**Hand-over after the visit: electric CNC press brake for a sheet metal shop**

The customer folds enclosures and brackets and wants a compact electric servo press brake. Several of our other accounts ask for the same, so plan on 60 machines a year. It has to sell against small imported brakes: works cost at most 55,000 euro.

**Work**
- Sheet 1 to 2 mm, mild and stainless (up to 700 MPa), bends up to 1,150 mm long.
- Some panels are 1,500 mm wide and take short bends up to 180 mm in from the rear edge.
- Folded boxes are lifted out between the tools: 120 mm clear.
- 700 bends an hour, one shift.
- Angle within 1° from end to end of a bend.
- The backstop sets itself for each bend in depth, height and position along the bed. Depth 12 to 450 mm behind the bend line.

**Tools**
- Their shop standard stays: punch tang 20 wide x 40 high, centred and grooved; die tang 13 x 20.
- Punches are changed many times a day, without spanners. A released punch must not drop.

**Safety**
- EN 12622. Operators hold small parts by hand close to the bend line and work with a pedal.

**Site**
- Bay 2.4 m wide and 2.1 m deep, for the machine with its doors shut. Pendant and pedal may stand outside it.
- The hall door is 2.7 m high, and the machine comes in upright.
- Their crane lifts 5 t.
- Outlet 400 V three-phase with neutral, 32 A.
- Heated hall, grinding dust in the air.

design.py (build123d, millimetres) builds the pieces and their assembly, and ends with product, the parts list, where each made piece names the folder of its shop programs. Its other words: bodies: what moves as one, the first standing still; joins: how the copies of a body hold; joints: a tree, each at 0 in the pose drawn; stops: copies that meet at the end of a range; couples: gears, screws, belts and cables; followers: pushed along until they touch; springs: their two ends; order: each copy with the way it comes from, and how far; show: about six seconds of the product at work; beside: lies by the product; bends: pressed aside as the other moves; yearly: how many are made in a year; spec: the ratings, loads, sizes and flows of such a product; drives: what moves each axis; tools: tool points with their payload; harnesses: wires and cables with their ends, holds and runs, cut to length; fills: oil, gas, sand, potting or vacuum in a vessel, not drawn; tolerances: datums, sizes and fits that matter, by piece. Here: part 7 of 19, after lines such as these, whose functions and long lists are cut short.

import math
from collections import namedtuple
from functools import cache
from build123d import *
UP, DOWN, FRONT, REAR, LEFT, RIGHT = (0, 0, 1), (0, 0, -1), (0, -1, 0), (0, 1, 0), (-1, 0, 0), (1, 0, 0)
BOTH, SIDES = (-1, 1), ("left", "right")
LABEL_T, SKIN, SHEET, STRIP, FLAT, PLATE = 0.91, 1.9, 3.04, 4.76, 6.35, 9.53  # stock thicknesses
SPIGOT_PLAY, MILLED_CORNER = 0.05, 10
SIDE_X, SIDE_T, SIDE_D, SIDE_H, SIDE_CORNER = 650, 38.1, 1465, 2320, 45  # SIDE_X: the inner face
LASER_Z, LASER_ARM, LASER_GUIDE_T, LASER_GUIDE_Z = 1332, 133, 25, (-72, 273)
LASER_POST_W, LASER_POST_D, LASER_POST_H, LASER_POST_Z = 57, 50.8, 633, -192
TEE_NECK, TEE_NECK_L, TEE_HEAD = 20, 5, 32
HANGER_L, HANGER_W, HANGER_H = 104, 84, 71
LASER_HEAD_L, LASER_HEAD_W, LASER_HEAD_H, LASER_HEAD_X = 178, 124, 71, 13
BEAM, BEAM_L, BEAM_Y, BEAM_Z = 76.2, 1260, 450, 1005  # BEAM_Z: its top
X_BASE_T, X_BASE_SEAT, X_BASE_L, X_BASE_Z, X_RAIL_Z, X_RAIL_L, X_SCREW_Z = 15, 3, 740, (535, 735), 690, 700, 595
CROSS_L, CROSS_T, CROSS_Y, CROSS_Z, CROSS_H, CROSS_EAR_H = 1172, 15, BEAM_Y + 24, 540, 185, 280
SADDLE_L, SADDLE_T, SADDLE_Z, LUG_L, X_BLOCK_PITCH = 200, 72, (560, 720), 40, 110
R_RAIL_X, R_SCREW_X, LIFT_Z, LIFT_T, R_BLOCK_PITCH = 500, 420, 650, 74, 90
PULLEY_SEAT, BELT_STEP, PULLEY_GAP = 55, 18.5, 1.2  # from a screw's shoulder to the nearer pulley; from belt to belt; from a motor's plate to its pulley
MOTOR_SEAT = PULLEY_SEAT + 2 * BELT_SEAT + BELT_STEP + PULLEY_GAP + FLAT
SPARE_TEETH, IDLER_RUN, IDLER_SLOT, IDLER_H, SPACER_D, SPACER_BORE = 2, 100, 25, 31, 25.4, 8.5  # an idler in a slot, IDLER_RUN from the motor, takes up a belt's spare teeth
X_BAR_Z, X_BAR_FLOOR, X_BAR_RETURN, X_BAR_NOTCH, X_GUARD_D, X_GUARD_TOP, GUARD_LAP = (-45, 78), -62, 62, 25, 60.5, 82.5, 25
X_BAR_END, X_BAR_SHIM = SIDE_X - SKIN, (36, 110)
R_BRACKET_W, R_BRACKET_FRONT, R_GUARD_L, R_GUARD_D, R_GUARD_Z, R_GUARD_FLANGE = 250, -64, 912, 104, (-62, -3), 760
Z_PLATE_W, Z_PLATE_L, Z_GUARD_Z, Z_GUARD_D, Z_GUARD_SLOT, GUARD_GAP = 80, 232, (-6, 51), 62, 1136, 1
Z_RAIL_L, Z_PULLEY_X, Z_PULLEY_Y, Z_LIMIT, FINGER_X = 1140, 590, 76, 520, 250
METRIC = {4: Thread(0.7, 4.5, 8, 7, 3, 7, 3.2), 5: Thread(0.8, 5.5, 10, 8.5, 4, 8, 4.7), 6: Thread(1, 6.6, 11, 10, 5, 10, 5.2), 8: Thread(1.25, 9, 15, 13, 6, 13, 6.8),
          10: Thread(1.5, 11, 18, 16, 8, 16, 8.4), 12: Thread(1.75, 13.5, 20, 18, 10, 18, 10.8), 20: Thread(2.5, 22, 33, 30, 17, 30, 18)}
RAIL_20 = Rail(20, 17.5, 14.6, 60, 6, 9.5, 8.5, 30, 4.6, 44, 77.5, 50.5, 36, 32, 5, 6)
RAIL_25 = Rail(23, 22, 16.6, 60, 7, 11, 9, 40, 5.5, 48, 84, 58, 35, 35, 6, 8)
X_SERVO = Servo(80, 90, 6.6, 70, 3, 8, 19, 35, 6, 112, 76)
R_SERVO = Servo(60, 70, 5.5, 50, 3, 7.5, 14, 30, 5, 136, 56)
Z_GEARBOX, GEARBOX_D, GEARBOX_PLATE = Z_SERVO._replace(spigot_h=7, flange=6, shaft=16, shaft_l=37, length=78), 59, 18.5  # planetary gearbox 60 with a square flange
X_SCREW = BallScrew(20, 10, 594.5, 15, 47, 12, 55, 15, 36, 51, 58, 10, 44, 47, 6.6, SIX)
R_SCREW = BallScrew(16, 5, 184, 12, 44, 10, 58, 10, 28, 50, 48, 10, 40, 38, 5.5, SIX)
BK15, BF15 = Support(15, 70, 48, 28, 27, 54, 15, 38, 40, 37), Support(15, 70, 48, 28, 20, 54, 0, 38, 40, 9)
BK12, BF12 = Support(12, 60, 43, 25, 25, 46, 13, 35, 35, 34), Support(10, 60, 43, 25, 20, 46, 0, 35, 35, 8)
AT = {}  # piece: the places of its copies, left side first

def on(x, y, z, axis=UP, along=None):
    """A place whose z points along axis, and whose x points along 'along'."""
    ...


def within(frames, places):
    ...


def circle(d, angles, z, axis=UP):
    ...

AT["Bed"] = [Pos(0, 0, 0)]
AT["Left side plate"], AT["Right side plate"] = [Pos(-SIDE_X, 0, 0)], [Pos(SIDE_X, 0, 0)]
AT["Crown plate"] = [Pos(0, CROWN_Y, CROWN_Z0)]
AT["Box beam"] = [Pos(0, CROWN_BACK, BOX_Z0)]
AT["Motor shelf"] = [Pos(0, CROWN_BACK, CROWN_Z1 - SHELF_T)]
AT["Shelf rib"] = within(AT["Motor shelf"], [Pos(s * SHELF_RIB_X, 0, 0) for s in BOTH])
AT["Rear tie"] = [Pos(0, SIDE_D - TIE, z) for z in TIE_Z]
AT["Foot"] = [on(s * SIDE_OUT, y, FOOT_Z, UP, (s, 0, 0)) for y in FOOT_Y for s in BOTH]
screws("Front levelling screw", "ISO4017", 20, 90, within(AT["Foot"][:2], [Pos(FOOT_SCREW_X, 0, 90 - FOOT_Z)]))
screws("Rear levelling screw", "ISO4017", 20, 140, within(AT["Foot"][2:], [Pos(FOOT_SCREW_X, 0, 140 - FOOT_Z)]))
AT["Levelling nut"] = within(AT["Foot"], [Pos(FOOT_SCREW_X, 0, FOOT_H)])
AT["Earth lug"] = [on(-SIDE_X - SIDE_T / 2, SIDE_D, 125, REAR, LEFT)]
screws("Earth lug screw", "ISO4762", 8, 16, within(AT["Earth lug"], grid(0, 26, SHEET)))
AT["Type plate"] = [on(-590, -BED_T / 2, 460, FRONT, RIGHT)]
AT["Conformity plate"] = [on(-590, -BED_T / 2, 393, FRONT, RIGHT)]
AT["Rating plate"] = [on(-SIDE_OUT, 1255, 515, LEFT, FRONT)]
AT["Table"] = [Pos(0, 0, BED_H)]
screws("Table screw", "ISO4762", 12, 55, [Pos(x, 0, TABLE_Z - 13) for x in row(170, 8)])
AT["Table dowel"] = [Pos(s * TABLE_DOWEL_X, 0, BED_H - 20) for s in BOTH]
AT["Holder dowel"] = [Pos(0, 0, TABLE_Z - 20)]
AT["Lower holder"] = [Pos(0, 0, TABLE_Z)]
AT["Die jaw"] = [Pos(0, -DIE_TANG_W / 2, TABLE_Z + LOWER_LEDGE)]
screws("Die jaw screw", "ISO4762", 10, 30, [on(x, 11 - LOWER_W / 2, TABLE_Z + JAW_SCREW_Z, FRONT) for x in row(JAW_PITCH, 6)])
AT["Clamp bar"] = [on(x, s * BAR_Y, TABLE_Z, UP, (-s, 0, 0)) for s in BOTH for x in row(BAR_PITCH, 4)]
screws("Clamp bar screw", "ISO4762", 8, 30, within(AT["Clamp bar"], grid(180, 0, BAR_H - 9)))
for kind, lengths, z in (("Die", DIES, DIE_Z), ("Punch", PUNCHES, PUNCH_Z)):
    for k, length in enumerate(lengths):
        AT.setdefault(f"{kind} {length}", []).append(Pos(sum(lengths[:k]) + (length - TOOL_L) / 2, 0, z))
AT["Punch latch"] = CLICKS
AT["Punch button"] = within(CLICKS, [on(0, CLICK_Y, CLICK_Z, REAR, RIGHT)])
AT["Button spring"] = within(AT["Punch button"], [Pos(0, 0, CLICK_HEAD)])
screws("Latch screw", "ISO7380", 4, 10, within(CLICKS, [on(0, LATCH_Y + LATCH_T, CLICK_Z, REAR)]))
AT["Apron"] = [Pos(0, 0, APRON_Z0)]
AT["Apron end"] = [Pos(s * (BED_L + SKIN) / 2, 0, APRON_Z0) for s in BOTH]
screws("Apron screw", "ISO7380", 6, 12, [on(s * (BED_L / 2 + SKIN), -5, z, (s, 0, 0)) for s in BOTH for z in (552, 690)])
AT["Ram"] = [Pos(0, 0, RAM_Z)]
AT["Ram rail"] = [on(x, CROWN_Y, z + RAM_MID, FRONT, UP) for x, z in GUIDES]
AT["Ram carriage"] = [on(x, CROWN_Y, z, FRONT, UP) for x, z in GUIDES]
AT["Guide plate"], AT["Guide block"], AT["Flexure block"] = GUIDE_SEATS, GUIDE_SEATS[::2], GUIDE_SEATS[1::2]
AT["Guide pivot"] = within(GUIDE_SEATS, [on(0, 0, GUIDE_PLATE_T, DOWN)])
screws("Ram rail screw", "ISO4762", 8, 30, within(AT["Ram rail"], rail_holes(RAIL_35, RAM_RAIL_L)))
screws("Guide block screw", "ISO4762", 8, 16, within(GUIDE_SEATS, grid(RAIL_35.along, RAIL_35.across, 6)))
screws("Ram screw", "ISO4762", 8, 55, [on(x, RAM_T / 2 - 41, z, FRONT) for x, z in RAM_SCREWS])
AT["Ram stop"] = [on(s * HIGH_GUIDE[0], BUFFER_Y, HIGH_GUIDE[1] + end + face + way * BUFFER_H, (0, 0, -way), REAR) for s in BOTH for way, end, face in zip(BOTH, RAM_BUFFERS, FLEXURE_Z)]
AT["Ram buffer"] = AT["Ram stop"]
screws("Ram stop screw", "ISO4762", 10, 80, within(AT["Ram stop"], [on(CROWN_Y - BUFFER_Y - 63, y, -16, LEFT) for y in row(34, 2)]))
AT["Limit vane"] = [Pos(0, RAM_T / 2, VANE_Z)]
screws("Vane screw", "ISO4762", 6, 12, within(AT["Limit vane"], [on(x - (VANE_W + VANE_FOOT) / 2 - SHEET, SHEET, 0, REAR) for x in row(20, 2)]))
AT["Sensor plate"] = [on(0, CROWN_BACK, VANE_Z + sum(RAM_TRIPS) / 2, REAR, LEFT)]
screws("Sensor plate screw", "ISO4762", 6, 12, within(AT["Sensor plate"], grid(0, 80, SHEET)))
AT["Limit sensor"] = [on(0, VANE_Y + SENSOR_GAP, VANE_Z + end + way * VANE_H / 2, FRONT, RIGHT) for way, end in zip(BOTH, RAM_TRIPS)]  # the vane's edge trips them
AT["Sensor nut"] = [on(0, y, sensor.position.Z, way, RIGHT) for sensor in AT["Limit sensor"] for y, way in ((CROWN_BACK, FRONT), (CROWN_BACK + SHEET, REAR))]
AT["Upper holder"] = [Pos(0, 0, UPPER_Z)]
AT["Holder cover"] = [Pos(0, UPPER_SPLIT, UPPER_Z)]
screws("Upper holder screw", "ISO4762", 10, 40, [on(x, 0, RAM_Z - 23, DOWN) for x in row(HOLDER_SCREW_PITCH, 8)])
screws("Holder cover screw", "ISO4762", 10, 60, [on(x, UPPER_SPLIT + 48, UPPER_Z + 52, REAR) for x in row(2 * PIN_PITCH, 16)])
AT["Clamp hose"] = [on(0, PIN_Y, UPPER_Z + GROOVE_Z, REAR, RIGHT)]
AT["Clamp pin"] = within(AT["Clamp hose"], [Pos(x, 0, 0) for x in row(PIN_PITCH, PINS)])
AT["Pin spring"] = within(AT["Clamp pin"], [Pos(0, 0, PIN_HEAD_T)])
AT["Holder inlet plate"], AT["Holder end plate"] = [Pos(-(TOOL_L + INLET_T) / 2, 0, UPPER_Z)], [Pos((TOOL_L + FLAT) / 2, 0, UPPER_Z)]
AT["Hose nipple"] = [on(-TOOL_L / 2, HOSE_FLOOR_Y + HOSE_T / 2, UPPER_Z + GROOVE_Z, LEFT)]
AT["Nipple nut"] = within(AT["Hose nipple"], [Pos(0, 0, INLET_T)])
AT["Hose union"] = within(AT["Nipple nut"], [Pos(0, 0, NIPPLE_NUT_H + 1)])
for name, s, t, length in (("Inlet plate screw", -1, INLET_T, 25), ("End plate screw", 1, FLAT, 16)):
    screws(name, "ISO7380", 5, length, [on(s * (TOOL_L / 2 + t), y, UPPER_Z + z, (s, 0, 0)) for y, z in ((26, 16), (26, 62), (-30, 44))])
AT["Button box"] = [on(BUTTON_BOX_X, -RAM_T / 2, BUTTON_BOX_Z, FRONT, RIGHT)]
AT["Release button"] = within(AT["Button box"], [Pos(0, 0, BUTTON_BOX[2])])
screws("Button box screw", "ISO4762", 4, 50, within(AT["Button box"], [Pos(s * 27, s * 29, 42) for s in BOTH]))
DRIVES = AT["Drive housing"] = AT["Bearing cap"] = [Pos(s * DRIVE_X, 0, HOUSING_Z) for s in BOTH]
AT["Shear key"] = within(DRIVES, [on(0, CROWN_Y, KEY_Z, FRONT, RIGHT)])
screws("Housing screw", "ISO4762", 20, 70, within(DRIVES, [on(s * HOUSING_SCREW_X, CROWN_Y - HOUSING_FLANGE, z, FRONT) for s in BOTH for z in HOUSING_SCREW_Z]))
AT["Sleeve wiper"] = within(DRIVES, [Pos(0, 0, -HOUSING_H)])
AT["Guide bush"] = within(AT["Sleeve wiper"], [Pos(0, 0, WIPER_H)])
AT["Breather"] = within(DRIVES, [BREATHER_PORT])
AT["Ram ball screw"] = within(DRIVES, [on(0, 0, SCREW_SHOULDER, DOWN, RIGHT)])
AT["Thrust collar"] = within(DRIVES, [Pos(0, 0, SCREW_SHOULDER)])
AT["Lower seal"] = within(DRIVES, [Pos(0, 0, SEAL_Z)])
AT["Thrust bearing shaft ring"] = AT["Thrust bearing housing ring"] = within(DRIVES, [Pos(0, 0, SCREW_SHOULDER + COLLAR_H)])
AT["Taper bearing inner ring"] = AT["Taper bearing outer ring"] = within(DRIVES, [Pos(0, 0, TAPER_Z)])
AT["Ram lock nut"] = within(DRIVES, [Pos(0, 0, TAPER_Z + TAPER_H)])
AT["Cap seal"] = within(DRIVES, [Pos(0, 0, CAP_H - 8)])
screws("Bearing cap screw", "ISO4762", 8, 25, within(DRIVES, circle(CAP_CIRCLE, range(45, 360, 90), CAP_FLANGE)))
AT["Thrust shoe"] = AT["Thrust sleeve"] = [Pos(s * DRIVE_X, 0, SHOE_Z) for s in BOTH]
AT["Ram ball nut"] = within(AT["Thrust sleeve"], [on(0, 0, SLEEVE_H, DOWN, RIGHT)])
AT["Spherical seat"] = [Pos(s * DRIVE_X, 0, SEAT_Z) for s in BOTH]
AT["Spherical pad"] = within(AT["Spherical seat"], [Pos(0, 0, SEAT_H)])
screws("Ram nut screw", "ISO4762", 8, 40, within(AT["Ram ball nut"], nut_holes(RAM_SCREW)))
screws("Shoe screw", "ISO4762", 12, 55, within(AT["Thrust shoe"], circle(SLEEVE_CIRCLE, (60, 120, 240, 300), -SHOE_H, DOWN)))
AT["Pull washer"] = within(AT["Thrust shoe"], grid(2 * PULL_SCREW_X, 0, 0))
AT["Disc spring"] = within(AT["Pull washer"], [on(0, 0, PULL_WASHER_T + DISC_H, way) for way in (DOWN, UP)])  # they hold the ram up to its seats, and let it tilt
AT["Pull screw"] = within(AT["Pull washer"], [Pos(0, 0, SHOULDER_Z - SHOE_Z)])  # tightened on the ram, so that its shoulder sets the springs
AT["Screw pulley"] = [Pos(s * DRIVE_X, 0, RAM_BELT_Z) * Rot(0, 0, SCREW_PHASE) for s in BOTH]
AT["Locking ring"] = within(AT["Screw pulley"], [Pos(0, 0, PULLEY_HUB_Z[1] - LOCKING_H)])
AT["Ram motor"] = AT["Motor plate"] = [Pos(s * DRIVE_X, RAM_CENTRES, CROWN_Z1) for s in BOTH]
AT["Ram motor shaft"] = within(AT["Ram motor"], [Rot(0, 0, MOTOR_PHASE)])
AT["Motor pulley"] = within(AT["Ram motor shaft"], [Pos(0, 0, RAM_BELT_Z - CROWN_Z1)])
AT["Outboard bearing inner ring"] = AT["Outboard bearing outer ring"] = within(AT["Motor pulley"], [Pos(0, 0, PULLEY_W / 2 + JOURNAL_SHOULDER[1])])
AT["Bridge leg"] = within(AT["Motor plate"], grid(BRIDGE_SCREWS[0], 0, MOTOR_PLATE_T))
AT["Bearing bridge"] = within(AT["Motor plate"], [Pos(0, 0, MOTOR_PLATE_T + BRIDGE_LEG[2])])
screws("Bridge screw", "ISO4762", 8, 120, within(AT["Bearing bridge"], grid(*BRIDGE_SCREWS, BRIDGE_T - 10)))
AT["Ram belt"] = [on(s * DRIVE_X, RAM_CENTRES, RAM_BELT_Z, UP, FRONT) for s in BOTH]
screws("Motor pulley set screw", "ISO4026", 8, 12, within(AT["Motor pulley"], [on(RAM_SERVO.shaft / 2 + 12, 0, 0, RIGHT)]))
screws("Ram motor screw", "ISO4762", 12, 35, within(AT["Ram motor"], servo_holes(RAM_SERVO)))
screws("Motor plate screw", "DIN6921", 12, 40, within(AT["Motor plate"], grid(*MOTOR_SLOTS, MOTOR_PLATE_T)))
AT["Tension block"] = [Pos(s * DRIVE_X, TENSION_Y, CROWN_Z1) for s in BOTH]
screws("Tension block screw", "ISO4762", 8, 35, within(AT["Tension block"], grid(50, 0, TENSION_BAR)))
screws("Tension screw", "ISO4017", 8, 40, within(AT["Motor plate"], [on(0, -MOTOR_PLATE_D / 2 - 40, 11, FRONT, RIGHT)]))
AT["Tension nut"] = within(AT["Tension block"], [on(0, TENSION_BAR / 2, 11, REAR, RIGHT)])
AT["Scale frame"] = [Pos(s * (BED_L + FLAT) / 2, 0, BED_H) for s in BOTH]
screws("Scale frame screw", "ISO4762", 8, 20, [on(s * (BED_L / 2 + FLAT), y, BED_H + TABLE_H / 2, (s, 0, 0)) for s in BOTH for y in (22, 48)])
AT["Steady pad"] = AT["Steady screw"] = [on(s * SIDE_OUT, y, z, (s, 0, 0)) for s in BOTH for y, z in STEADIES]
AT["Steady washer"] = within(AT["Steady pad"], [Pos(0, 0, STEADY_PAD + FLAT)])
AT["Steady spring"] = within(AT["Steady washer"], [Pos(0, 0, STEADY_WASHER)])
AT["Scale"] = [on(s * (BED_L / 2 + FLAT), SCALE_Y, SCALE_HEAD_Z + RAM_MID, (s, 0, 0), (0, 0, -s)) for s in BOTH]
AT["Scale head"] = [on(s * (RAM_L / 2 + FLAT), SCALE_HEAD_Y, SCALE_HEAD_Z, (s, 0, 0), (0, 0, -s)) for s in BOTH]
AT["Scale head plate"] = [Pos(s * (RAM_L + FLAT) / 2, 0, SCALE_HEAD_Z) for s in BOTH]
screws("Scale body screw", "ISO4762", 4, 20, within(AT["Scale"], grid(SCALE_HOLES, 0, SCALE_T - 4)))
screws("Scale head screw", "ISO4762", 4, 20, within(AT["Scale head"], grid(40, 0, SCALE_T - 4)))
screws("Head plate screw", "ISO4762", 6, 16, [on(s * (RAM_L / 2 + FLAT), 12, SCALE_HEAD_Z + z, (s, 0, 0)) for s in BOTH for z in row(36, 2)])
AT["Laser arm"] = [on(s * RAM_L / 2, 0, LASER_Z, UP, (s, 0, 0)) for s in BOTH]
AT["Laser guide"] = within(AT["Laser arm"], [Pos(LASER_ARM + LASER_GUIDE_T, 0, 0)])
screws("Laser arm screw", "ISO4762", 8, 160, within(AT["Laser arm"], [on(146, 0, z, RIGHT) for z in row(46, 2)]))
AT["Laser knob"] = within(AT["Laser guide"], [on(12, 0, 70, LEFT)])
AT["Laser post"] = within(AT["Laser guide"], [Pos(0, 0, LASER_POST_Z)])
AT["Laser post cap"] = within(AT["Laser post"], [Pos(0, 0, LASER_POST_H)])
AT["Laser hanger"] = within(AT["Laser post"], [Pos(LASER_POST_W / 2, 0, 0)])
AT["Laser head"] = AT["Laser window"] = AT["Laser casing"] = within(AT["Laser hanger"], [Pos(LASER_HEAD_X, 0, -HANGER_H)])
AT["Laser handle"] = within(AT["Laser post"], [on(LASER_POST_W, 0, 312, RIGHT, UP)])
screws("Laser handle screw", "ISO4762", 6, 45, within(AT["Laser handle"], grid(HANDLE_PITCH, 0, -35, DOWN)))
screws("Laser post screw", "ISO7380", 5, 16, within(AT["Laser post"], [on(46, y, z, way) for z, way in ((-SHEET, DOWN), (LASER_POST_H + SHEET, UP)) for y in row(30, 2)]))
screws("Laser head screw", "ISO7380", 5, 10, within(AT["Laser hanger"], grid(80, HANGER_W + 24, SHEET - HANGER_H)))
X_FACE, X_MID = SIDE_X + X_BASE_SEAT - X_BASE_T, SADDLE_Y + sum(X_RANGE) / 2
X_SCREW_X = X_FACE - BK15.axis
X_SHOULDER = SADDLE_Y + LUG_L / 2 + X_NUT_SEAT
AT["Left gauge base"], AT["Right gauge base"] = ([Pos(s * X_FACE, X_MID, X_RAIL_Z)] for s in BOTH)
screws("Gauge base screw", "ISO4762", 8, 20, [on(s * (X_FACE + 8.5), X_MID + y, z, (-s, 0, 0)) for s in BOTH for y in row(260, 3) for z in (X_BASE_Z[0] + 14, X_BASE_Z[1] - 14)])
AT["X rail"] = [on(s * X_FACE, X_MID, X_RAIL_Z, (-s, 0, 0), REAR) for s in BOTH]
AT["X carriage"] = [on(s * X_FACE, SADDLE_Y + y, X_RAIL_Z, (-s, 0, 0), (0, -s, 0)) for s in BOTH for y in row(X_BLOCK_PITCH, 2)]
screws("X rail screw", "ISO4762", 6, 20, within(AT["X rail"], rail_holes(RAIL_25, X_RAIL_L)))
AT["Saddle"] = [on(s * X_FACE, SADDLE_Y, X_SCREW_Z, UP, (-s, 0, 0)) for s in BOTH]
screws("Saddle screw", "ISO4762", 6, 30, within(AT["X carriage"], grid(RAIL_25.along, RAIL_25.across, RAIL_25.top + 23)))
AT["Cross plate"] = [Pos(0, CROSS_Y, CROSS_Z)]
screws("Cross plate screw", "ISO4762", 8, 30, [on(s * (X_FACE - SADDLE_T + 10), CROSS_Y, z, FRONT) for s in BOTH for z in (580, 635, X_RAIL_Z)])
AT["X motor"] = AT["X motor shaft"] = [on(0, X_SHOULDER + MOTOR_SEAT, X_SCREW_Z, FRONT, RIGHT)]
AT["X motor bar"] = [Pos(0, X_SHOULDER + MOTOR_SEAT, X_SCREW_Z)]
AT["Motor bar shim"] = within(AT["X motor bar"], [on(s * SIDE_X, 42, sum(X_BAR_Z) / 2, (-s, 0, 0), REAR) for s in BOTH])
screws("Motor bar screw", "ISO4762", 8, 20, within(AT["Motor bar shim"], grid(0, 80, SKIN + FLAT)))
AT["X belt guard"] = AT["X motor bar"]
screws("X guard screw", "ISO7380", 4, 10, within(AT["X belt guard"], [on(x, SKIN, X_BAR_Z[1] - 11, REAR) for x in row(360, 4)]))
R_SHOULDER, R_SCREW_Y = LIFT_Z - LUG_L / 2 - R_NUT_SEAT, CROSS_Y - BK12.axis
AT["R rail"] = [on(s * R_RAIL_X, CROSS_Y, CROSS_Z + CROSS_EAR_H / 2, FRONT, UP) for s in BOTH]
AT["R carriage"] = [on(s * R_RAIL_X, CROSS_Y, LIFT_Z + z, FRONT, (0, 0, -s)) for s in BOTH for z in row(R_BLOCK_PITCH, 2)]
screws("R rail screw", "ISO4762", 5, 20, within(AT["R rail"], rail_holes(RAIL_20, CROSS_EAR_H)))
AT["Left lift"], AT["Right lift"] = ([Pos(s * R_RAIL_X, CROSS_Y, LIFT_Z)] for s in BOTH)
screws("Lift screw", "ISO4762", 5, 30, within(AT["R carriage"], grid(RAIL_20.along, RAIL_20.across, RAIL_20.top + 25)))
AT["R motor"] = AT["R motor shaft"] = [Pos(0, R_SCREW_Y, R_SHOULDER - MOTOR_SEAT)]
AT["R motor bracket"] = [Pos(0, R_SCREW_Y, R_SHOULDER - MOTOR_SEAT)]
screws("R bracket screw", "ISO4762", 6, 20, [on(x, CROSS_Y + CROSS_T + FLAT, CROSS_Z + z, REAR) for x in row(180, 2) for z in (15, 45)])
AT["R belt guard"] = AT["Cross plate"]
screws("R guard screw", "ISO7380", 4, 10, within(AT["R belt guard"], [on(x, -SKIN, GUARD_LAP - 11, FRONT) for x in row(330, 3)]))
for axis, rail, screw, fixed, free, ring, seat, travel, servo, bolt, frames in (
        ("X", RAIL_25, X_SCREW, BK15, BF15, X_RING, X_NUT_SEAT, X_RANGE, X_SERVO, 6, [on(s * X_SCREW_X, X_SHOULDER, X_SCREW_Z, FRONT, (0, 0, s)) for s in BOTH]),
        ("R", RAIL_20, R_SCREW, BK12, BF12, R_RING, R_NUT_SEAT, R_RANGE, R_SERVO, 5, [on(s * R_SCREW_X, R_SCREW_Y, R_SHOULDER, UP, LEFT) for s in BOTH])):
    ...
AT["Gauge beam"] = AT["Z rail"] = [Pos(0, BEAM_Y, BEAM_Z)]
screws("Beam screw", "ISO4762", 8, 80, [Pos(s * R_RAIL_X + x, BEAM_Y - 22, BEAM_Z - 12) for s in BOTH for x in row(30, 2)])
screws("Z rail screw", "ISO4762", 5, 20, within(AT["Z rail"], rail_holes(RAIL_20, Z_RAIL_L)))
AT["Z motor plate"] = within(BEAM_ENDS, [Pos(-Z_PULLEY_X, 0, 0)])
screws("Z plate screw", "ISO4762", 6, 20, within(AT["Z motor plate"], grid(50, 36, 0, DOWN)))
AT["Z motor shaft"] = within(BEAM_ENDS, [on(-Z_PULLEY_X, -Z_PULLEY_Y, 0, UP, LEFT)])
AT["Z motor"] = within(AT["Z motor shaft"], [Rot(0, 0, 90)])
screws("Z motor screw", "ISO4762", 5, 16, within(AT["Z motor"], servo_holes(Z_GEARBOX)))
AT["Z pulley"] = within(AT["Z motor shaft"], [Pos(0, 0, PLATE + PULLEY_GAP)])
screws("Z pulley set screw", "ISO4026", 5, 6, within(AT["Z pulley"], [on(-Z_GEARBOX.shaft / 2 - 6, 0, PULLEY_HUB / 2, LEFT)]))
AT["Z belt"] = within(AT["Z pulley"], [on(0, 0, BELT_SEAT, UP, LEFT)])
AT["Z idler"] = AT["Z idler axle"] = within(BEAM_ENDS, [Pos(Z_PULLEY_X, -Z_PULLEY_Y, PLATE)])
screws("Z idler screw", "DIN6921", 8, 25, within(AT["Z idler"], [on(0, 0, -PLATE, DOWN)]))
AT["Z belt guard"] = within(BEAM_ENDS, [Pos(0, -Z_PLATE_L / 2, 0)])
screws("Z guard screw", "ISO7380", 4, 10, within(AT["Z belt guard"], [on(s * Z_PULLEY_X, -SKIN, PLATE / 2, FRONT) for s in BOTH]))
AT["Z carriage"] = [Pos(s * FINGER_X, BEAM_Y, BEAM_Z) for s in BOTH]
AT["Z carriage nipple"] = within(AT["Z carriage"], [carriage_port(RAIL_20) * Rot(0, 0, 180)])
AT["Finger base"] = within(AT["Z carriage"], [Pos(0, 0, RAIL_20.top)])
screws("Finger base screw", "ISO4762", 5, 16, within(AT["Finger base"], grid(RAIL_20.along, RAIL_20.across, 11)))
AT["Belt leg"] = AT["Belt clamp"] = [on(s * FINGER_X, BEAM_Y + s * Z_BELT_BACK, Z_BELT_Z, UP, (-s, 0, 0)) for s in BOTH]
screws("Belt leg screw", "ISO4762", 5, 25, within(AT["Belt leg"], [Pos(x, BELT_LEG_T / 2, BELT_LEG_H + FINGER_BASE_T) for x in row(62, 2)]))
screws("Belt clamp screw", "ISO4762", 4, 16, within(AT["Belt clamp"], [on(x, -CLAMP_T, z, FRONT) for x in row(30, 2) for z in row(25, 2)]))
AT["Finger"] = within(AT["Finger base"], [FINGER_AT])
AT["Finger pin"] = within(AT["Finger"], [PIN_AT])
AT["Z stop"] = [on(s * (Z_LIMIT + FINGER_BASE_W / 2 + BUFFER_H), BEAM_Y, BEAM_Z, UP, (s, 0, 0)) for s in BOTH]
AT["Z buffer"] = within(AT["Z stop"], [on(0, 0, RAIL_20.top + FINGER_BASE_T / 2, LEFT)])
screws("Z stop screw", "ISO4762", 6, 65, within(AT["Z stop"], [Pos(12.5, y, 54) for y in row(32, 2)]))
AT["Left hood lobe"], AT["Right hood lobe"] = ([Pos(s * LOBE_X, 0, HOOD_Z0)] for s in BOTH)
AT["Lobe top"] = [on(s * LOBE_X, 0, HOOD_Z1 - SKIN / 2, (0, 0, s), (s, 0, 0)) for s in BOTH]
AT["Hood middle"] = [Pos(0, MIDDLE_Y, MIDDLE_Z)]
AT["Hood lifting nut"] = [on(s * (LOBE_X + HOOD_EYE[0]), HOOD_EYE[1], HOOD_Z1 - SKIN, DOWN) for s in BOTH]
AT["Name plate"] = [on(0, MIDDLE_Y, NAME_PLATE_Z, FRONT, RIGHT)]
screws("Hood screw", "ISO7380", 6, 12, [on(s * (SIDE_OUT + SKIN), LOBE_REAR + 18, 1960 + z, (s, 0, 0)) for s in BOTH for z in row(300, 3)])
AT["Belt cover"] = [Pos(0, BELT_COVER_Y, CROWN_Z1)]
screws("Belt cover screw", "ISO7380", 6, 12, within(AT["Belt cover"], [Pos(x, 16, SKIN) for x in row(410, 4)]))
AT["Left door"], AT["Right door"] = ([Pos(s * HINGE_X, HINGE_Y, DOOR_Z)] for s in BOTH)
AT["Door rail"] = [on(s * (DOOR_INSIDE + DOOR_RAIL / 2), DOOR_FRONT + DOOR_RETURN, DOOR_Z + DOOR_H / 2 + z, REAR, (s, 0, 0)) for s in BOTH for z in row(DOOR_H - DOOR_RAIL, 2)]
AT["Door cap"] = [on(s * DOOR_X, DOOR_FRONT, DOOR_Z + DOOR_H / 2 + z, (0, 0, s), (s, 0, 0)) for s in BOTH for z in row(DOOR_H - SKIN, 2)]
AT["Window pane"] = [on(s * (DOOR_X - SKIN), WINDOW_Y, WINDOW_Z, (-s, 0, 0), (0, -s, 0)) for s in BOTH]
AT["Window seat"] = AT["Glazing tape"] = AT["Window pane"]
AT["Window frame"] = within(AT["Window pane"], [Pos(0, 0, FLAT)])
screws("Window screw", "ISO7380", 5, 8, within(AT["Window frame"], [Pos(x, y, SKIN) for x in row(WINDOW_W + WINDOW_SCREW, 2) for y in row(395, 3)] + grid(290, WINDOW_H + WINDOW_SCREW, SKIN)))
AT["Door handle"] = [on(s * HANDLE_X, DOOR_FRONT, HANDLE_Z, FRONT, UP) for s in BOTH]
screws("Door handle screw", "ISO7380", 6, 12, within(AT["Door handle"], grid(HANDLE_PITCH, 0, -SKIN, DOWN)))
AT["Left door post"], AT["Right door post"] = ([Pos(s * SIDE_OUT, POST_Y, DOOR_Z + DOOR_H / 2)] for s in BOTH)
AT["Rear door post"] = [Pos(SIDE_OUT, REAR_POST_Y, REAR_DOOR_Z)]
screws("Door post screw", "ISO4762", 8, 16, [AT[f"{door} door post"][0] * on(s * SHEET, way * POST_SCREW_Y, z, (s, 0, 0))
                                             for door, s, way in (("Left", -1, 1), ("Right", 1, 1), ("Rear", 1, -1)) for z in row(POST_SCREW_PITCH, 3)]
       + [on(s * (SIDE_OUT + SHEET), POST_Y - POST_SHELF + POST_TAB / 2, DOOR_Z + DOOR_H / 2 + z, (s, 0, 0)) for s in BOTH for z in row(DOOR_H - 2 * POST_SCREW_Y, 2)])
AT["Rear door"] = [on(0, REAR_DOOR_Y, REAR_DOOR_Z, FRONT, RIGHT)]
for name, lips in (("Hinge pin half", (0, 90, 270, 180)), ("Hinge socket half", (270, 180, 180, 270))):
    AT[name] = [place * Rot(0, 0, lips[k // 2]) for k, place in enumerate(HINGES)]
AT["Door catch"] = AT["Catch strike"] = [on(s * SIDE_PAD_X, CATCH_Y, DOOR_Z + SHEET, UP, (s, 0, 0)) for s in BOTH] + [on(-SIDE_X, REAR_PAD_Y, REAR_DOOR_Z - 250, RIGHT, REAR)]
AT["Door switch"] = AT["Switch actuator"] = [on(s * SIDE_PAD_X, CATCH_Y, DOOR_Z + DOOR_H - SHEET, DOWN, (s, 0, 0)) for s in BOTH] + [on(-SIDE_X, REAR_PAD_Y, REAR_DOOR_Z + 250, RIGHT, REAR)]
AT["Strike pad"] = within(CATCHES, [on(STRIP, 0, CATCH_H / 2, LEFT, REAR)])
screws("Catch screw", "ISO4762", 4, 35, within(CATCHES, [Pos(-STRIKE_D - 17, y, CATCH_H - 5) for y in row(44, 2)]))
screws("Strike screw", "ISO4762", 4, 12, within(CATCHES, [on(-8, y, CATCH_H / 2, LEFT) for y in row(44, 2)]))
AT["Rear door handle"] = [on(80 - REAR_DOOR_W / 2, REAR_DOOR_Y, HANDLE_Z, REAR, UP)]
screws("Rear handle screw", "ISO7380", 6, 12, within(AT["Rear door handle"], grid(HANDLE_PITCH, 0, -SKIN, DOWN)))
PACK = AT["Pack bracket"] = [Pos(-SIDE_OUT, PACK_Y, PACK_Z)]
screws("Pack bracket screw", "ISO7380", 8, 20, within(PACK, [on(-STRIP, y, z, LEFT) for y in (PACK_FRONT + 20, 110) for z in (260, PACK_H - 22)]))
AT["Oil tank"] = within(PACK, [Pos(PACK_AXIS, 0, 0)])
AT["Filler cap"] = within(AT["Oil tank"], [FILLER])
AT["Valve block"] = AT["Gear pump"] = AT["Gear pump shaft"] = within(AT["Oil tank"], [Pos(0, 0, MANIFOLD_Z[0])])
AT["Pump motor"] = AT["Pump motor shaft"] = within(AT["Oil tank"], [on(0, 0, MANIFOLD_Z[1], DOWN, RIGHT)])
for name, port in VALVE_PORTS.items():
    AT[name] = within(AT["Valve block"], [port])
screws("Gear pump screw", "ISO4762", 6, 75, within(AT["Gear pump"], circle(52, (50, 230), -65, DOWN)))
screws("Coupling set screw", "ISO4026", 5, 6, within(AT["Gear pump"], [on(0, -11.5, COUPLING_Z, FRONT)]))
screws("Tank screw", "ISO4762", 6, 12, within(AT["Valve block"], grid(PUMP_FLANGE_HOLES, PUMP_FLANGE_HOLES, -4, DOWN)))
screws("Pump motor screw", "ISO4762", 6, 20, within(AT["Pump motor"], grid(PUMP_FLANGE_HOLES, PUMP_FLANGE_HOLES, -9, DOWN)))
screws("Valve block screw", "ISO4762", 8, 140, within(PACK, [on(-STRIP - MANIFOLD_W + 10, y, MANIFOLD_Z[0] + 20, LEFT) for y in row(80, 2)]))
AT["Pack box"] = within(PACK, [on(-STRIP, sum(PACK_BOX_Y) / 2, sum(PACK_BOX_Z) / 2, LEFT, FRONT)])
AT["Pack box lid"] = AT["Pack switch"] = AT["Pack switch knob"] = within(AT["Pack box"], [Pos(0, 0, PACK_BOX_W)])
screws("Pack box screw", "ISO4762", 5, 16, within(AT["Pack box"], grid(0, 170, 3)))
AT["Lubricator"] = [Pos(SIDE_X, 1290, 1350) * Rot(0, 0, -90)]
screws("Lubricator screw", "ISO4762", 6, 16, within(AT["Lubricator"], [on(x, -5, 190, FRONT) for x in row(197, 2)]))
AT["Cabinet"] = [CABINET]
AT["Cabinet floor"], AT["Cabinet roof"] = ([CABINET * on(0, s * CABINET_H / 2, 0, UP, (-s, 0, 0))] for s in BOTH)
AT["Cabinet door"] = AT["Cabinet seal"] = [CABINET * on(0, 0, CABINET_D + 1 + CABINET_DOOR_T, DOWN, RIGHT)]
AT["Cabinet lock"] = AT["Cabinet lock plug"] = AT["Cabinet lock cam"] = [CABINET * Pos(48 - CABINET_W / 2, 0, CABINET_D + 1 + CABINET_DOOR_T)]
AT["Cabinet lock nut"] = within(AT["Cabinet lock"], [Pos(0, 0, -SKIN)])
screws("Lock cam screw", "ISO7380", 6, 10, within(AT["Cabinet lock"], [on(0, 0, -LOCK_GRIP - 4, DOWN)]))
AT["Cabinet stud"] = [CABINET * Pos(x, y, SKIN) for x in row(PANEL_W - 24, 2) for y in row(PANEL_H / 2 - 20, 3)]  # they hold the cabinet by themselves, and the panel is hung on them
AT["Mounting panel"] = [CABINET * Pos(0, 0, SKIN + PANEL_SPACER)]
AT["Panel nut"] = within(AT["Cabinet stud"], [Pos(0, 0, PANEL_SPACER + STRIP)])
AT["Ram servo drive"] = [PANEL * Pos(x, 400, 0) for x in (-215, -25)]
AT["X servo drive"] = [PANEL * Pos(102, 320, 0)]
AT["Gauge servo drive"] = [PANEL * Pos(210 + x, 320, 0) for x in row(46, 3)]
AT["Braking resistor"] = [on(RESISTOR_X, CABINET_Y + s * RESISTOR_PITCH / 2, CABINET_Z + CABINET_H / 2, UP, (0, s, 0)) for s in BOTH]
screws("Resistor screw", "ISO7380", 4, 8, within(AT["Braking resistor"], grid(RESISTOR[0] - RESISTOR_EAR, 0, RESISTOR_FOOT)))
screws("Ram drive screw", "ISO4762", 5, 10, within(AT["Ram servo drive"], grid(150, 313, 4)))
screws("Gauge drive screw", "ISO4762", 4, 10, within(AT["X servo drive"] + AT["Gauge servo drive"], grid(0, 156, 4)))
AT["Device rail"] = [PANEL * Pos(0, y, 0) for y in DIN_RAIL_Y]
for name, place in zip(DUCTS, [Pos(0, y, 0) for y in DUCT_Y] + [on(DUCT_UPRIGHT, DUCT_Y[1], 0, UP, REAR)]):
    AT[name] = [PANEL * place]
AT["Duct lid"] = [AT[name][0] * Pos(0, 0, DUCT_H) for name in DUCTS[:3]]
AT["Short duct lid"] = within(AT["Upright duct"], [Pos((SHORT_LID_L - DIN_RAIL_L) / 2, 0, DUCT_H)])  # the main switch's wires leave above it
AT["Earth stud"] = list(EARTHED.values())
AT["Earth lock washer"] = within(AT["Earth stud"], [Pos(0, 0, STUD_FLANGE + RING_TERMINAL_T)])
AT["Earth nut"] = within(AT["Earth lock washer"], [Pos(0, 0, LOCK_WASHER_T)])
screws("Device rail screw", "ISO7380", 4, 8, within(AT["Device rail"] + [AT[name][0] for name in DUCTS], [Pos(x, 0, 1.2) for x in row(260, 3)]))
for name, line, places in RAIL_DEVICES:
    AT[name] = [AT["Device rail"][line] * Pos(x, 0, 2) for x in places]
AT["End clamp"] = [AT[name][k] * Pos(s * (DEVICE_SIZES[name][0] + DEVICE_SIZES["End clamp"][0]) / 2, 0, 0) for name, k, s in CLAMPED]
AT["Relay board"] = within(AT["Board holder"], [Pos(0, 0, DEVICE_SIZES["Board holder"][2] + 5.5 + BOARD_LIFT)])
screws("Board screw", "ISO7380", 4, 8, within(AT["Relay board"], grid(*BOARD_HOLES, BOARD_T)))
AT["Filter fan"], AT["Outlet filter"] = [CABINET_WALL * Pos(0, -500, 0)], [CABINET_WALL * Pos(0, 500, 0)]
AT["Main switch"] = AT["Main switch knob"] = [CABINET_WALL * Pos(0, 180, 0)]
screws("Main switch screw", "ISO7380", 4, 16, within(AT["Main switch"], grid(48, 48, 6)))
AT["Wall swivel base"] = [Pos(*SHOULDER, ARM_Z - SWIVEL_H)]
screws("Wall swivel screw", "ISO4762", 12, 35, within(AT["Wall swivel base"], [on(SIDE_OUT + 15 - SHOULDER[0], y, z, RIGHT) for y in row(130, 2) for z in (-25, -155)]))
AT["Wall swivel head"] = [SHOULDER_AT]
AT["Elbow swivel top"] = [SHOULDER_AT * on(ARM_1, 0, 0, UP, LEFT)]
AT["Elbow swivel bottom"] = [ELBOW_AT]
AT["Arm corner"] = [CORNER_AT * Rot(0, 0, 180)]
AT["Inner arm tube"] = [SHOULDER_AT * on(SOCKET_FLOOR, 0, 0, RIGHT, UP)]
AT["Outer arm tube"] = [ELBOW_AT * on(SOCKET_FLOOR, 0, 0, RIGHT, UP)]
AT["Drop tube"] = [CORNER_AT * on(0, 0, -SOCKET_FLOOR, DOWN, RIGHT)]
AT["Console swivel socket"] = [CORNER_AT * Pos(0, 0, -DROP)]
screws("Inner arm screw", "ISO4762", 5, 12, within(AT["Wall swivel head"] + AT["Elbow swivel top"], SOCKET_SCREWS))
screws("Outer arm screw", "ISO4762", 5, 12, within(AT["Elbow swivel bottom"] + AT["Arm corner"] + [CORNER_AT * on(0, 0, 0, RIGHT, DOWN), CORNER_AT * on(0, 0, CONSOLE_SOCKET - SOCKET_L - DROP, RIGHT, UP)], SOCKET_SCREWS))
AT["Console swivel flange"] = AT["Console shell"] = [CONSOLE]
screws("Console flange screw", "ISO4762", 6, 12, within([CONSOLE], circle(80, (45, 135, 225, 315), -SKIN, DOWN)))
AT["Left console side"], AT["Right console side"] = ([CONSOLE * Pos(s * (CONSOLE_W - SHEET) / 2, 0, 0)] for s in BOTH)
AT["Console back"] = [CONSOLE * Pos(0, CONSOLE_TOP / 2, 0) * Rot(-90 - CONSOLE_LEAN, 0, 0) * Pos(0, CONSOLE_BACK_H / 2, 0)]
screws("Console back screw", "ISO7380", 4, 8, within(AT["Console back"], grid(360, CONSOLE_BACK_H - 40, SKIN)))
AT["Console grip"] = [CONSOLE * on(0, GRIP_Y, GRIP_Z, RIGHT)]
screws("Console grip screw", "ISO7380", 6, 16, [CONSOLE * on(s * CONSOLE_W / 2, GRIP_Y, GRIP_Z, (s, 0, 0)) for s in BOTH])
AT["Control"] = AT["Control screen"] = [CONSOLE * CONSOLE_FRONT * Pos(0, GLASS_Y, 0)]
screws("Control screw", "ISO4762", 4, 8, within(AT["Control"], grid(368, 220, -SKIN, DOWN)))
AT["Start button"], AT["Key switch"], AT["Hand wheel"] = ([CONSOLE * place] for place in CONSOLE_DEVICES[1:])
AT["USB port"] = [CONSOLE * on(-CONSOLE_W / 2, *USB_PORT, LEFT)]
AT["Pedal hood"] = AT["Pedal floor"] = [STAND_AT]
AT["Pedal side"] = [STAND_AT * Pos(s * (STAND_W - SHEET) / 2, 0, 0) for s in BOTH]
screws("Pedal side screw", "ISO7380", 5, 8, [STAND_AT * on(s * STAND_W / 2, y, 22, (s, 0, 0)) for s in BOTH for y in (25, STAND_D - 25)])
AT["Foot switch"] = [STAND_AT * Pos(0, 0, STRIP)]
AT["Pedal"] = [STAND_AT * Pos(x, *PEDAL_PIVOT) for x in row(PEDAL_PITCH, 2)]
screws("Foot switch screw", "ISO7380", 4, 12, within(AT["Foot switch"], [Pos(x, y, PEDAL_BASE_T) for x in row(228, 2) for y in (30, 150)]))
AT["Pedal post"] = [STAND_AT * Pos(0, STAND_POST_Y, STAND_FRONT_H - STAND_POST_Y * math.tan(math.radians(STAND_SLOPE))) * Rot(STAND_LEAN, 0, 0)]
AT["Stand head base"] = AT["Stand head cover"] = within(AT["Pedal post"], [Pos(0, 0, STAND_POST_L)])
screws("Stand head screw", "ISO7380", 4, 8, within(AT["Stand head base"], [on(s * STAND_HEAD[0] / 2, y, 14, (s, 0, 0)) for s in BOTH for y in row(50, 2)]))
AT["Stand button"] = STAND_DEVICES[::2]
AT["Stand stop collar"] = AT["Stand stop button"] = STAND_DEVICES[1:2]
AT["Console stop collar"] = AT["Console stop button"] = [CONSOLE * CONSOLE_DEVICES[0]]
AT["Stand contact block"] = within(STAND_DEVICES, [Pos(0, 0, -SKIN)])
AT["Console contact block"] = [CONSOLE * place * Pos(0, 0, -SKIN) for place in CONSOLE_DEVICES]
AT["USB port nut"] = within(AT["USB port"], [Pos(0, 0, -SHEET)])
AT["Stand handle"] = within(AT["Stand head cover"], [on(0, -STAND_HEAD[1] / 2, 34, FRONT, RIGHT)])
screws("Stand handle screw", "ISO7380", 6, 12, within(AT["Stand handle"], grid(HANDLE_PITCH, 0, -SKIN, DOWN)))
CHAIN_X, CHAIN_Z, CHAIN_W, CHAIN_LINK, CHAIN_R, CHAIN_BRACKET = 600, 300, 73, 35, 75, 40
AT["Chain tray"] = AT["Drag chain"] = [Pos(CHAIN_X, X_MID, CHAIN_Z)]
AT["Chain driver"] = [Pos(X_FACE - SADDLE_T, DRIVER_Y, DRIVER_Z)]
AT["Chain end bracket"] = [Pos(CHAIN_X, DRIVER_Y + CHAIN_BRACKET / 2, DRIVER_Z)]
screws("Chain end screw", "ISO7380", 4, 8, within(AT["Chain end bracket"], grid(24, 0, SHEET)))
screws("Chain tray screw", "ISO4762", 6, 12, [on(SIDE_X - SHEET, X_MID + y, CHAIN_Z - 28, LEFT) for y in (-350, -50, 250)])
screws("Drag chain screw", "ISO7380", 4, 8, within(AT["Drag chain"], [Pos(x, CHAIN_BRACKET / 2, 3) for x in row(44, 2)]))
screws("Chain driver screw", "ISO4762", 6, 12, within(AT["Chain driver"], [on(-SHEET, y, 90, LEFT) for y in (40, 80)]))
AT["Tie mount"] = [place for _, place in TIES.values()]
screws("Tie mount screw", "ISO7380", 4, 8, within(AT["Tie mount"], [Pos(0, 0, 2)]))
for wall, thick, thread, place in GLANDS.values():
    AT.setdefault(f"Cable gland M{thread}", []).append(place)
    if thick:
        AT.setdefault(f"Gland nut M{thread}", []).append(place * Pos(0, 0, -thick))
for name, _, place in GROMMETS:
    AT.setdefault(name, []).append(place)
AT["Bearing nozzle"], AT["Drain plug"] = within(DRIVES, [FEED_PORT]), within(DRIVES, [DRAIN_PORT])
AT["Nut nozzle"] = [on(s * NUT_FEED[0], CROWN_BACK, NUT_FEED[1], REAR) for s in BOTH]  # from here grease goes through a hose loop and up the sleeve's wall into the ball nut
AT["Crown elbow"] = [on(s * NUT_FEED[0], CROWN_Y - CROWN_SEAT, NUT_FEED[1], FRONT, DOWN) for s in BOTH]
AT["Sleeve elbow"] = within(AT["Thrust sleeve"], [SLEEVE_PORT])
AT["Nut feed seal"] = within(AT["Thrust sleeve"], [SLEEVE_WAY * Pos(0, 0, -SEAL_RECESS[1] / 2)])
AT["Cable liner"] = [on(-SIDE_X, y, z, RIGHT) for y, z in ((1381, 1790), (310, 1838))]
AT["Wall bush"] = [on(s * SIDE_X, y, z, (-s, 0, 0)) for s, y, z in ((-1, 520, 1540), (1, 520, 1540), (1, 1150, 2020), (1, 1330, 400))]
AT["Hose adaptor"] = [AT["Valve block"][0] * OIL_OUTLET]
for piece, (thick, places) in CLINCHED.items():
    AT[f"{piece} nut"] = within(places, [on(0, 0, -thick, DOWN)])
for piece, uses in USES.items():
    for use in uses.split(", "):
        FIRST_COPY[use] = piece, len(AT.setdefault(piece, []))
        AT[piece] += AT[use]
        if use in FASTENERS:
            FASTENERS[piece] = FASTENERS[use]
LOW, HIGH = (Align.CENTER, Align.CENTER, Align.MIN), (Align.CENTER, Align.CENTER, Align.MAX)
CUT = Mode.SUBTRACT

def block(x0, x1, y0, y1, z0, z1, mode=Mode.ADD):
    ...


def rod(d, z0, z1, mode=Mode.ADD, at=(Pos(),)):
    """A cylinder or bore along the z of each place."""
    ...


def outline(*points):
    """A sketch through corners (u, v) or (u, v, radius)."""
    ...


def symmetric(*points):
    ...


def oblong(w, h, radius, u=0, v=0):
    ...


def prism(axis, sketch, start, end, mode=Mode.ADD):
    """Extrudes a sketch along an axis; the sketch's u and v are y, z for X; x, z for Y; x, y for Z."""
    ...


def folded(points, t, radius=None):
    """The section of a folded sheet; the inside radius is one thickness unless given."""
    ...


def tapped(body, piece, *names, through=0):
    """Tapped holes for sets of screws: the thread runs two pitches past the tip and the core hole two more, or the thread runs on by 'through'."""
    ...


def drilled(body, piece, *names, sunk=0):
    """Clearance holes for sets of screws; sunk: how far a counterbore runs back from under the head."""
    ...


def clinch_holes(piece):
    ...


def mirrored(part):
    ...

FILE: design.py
def make_laser_guide():
    with BuildPart() as guide:
        block(-LASER_GUIDE_T, 0, -LASER_POST_D / 2, LASER_POST_D / 2, *LASER_GUIDE_Z)
        block(0, TEE_NECK_L, -TEE_NECK / 2, TEE_NECK / 2, *LASER_GUIDE_Z)
        block(TEE_NECK_L, 11, -TEE_HEAD / 2, TEE_HEAD / 2, *LASER_GUIDE_Z)
        drilled(guide, "Laser guide", "Laser arm screw", sunk=25)
        rod(8, 0, 40, CUT, [AT["Laser guide"][0].inverse() * AT["Laser knob"][0]])  # M8
    return guide.part


def make_laser_post():
    with BuildPart() as post:
        prism("Z", oblong(LASER_POST_W - 0.2, LASER_POST_D, 5, LASER_POST_W / 2 + 0.1), 0, LASER_POST_H)
        block(0, TEE_NECK_L, -TEE_NECK / 2 - 0.1, TEE_NECK / 2 + 0.1, 0, LASER_POST_H, CUT)
        block(TEE_NECK_L, 12, -TEE_HEAD / 2 - 0.5, TEE_HEAD / 2 + 0.5, 0, LASER_POST_H, CUT)
        for s in BOTH:  # a flute down each side
            block(24, 34, s * (LASER_POST_D / 2 - 3), s * LASER_POST_D / 2, 0, LASER_POST_H, CUT)
        drilled(post, "Laser post", "Laser handle screw", sunk=12)
        tapped(post, "Laser post", "Laser post screw", "Tie mount screw")
    return post.part


def make_laser_post_cap():
    with BuildPart() as cap:
        prism("Z", oblong(LASER_POST_W, LASER_POST_D, 5, LASER_POST_W / 2), 0, SHEET)
        drilled(cap, "Laser post cap", "Laser post screw")
    return cap.part


def make_laser_hanger():
    half, end, foot, low = HANGER_W / 2, HANGER_L / 2, LASER_HEAD_W / 2, 11 - HANGER_H
    with BuildPart() as hanger:
        prism("X", folded([(foot, SHEET - HANGER_H), (half, SHEET - HANGER_H), (half, 0), (-half, 0), (-half, SHEET - HANGER_H), (-foot, SHEET - HANGER_H)], SHEET), -end, end)
        prism("Y", symmetric((end - 14, -11, 3), (end - 34, low, 3)), -foot, foot, CUT)  # leaves two slanted struts a side
        for s in BOTH:
            prism("Y", outline((s * end, -11), (s * (end - 20), low, 3), (s * end, low)), -foot, foot, CUT)
        drilled(hanger, "Laser hanger", "Laser post screw", "Laser head screw")
    return hanger.part


# ================================================================ back gauge
def gauge_base(side, name):
    with BuildPart() as base:
        block(0, side * X_BASE_T, -X_BASE_L / 2, X_BASE_L / 2, X_BASE_Z[0] - X_RAIL_Z, X_BASE_Z[1] - X_RAIL_Z)
        drilled(base, name, "Gauge base screw", sunk=9)
        tapped(base, name, "X rail screw", "X support screw", through=10)
    return base.part


def make_left_gauge_base():
    return gauge_base(-1, "Left gauge base")


def make_right_gauge_base():
    return gauge_base(1, "Right gauge base")


def make_saddle():
    low, high, step = SADDLE_Z[0] - X_SCREW_Z, SADDLE_Z[1] - X_SCREW_Z, X_RAIL_Z - X_SCREW_Z - 30
    with BuildPart() as saddle:
        prism("Y", outline((BK15.h + 4, low), (SADDLE_T, low), (SADDLE_T, high), (RAIL_25.top, high), (RAIL_25.top, step), (BK15.h + 4, step)), -SADDLE_L / 2, SADDLE_L / 2)
        block(4, SADDLE_T, -LUG_L / 2, LUG_L / 2, low, -low)
        nut = on(BK15.axis, 0, 0, REAR, UP)
        rod(X_SCREW.nut_d + SPIGOT_PLAY, -LUG_L / 2, LUG_L / 2, CUT, [nut])  # nut housing 20
        rod(6, -LUG_L / 2, LUG_L / 2, CUT, within([nut], circle(X_SCREW.circle, X_SCREW.angles, 0)))  # M6, from both sides
        drilled(saddle, "Saddle", "Saddle screw", sunk=10)
        tapped(saddle, "Saddle", "Cross plate screw", "Chain driver screw")
    return saddle.part


def cross_plate_outline():
    outer, inner = R_RAIL_X + 35, R_SCREW_X - 45
    return symmetric((CROSS_L / 2, 0), (CROSS_L / 2, CROSS_H), (outer, CROSS_H, 10), (outer, CROSS_EAR_H), (inner, CROSS_EAR_H), (inner - 95, CROSS_H, 10))


def make_cross_plate():
    with BuildPart() as plate:
        prism("Y", cross_plate_outline(), 0, CROSS_T)
        drilled(plate, "Cross plate", "Cross plate screw")
        tapped(plate, "Cross plate", "R rail screw", "R support screw", "R bracket screw", "R guard screw", "Tie mount screw", through=10)
    return plate.part


def make_right_lift():
    nut = R_SCREW_X - R_RAIL_X
    with BuildPart() as lift:
        block(-28, 28, -LIFT_T, -RAIL_20.top, -75, BEAM_Z - BEAM - LIFT_Z)
        block(nut - 28, -28, -LIFT_T, -RAIL_20.top, -LUG_L / 2, LUG_L / 2)
        fillet(lift.edges().filter_by(lambda e: e.is_interior), MILLED_CORNER)
        block(nut - 28, -28, -LIFT_T, -4, -LUG_L / 2, LUG_L / 2)
        rod(R_SCREW.nut_d + SPIGOT_PLAY, -LUG_L / 2, LUG_L / 2, CUT, [Pos(nut, -BK12.axis, 0)])  # nut housing 16
        drilled(lift, "Right lift", "Lift screw", sunk=20)
        tapped(lift, "Right lift", "R nut screw", "Beam screw")
    return lift.part


def make_left_lift():
    return mirrored(make_right_lift())


def idler_slots(piece, t, along, *names):
    """The slots in which the idlers, held by these screws, are pushed against their belts."""
    for screw in within([AT[piece][0].inverse()], [place for name in names for place in AT[name]]):
        with BuildSketch() as slot:
            SlotOverall(IDLER_SLOT, METRIC[8].clear)
        extrude(on(*screw.position, screw.z_axis.direction, along) * slot.sketch, amount=-t, mode=CUT)


def make_x_motor_bar():
    with BuildPart() as bar:
        prism("Z", folded([(-X_BAR_END, X_BAR_RETURN), (-X_BAR_END, -FLAT), (X_BAR_END, -FLAT), (X_BAR_END, X_BAR_RETURN)], FLAT, 10), *X_BAR_Z)
        prism("X", folded([(3 - X_GUARD_D, X_BAR_FLOOR), (0, X_BAR_FLOOR), (0, 0)], FLAT, 10), X_BAR_NOTCH - SIDE_X, SIDE_X - X_BAR_NOTCH)  # stiffens it, and closes the guard from below
        rod(X_SERVO.spigot + SPIGOT_PLAY, 0, FLAT, CUT, [on(0, 0, 0, FRONT)])  # servo 80 flange
        idler_slots("X motor bar", FLAT, UP, "X long idler screw", "X short idler screw")
        drilled(bar, "X motor bar", "Motor bar screw")
        tapped(bar, "X motor bar", "X motor screw", "X guard screw", "Tie mount screw", through=5)
    return bar.part


def make_motor_bar_shim():
    """Its thickness is picked to suit the welded frame."""
    with BuildPart() as shim:
        prism("Z", oblong(*X_BAR_SHIM, 3), 0, SKIN)
        drilled(shim, "Motor bar shim", "Motor bar screw")
    return shim.part


def make_x_belt_guard():
    base_end = X_MID + X_BASE_L / 2 - X_SHOULDER - MOTOR_SEAT
    with BuildPart() as guard:
        prism("X", folded([(SKIN, X_GUARD_TOP - GUARD_LAP), (SKIN, X_GUARD_TOP), (-X_GUARD_D, X_GUARD_TOP), (-X_GUARD_D, X_BAR_FLOOR)], SKIN), GUARD_GAP - X_FACE, X_FACE - GUARD_GAP)
        block(GUARD_GAP - SIDE_X, SIDE_X - GUARD_GAP, base_end + GUARD_GAP, -SKIN, X_GUARD_TOP - SKIN, X_GUARD_TOP)  # behind the gauge bases its top reaches the side plates
        for s in BOTH:  # it drops over the pulleys' hubs, and its lap ends short of the bar's bends
            prism("Y", oblong(100, 100, 10, s * (X_SCREW_X + 30), -30), -X_GUARD_D, 0, CUT)
            block(s * (SIDE_X - X_BAR_NOTCH), s * SIDE_X, -SKIN, SKIN, 0, X_GUARD_TOP, CUT)
        drilled(guard, "X belt guard", "X guard screw")
    return guard.part


def make_r_motor_bracket():
    back = BK12.axis + CROSS_T + FLAT
    with BuildPart() as bracket:
        prism("X", folded([(R_BRACKET_FRONT, 0), (back, 0), (back, CROSS_Z + 60 - R_SHOULDER + MOTOR_SEAT)], FLAT, 8), -R_BRACKET_W / 2, R_BRACKET_W / 2)
        rod(R_SERVO.spigot + SPIGOT_PLAY, 0, FLAT, CUT)  # servo 60 flange
        idler_slots("R motor bracket", FLAT, REAR, "R long idler screw", "R short idler screw")
        drilled(bracket, "R motor bracket", "R bracket screw")
        tapped(bracket, "R motor bracket", "R motor screw", through=1)
    return bracket.part


def make_r_belt_guard():
    (low, top), half, bend = R_GUARD_Z, R_GUARD_L / 2, 2 * SKIN + 0.5
    with BuildPart() as guard:
        prism("X", folded([(-SKIN, GUARD_LAP), (-SKIN, top), (-R_GUARD_D / 2, top)], SKIN), -R_GUARD_FLANGE / 2, R_GUARD_FLANGE / 2)
        prism("X", folded([(-R_GUARD_D / 2, top), (-R_GUARD_D, top), (-R_GUARD_D, low)], SKIN), bend - half, half - bend)
        prism("Y", folded([(half, low), (half, top), (-half, top), (-half, low)], SKIN), bend - R_GUARD_D, -2 * bend)
        for s in BOTH:  # it slides past the screws
            prism("Z", oblong(18, 2 * BK12.axis + 18, 8, s * R_SCREW_X), low, top, CUT)
        drilled(guard, "R belt guard", "R guard screw")
    return guard.part


def make_idler_spacer():
    with BuildPart() as spacer:
        Cylinder(SPACER_D / 2, BELT_STEP, align=LOW)
        chamfer(spacer.edges().filter_by(GeomType.CIRCLE), 0.5)
        Hole(SPACER_BORE / 2)
    return spacer.part


def make_chain_tray():
    wall = SIDE_X - CHAIN_X
    with BuildPart() as channel:
        prism("Y", folded([(wall, -45), (wall, 0), (-45, 0), (-45, -20)], SHEET), -400, 300)
        drilled(channel, "Chain tray", "Chain tray screw")
        clinch_holes("Chain tray")
    return channel.part


def make_chain_driver():
    with BuildPart() as driver:
        prism("Y", folded([(-SHEET, 105), (-SHEET, 0), (SADDLE_T, 0)], SHEET), 0, 95)
        drilled(driver, "Chain driver", "Chain driver screw", "Chain end screw")
        clinch_holes("Chain driver")
    return driver.part


def make_gauge_beam():
    with BuildPart() as beam:
        Box(BEAM_L, BEAM, BEAM, align=HIGH)
        drilled(beam, "Gauge beam", "Beam screw", sunk=12)
        tapped(beam, "Gauge beam", "Z rail screw", "Z plate screw", "Z stop screw", "Tie mount screw")
    return beam.part


def make_z_motor_plate():
    """Carries the motor of one finger and the idler of the other."""
    with BuildPart() as plate:
        prism("Z", oblong(Z_PLATE_W, Z_PLATE_L, 6), 0, PLATE)
        rod(Z_GEARBOX.spigot + SPIGOT_PLAY, 0, PLATE, CUT, [Pos(0, -Z_PULLEY_Y, 0)])  # square flange of a planetary gearbox 60
        drilled(plate, "Z motor plate", "Z plate screw")
        idler_slots("Z motor plate", PLATE, RIGHT, "Z idler screw")
        tapped(plate, "Z motor plate", "Z motor screw", through=5)
        tapped(plate, "Z motor plate", "Z guard screw")
    return plate.part


def make_z_belt_guard():
    """Its ends are folded down to the motor plates, and reach the beam over the pulleys."""
    (low, top), half, bend = Z_GUARD_Z, BEAM_L / 2, 2 * SKIN + 0.5
    foot, back = PLATE + GUARD_GAP, (Z_PLATE_L - BEAM) / 2 - GUARD_GAP
    with BuildPart() as guard:
        prism("X", folded([(back, top), (-SKIN, top), (-SKIN, low)], SKIN), bend - half, half - bend)
        prism("Y", folded([(half, foot), (half, top), (-half, top), (-half, foot)], SKIN), bend - SKIN, back)
        block(-half, half, -SKIN, 0, low, top - bend)
        prism("Z", oblong(Z_GUARD_SLOT, 2 * (back - Z_GUARD_D), 3, 0, back), low, top, CUT)  # the belt leg runs here
        drilled(guard, "Z belt guard", "Z guard screw")
    return guard.part


def make_z_stop():
    with BuildPart() as stop:
        block(0, 25, -25, 25, 0, 54)
        rod(8, -25, 0, CUT, [AT["Z stop"][0].inverse() * AT["Z buffer"][0]])  # M8
        drilled(stop, "Z stop", "Z stop screw")
    return stop.part
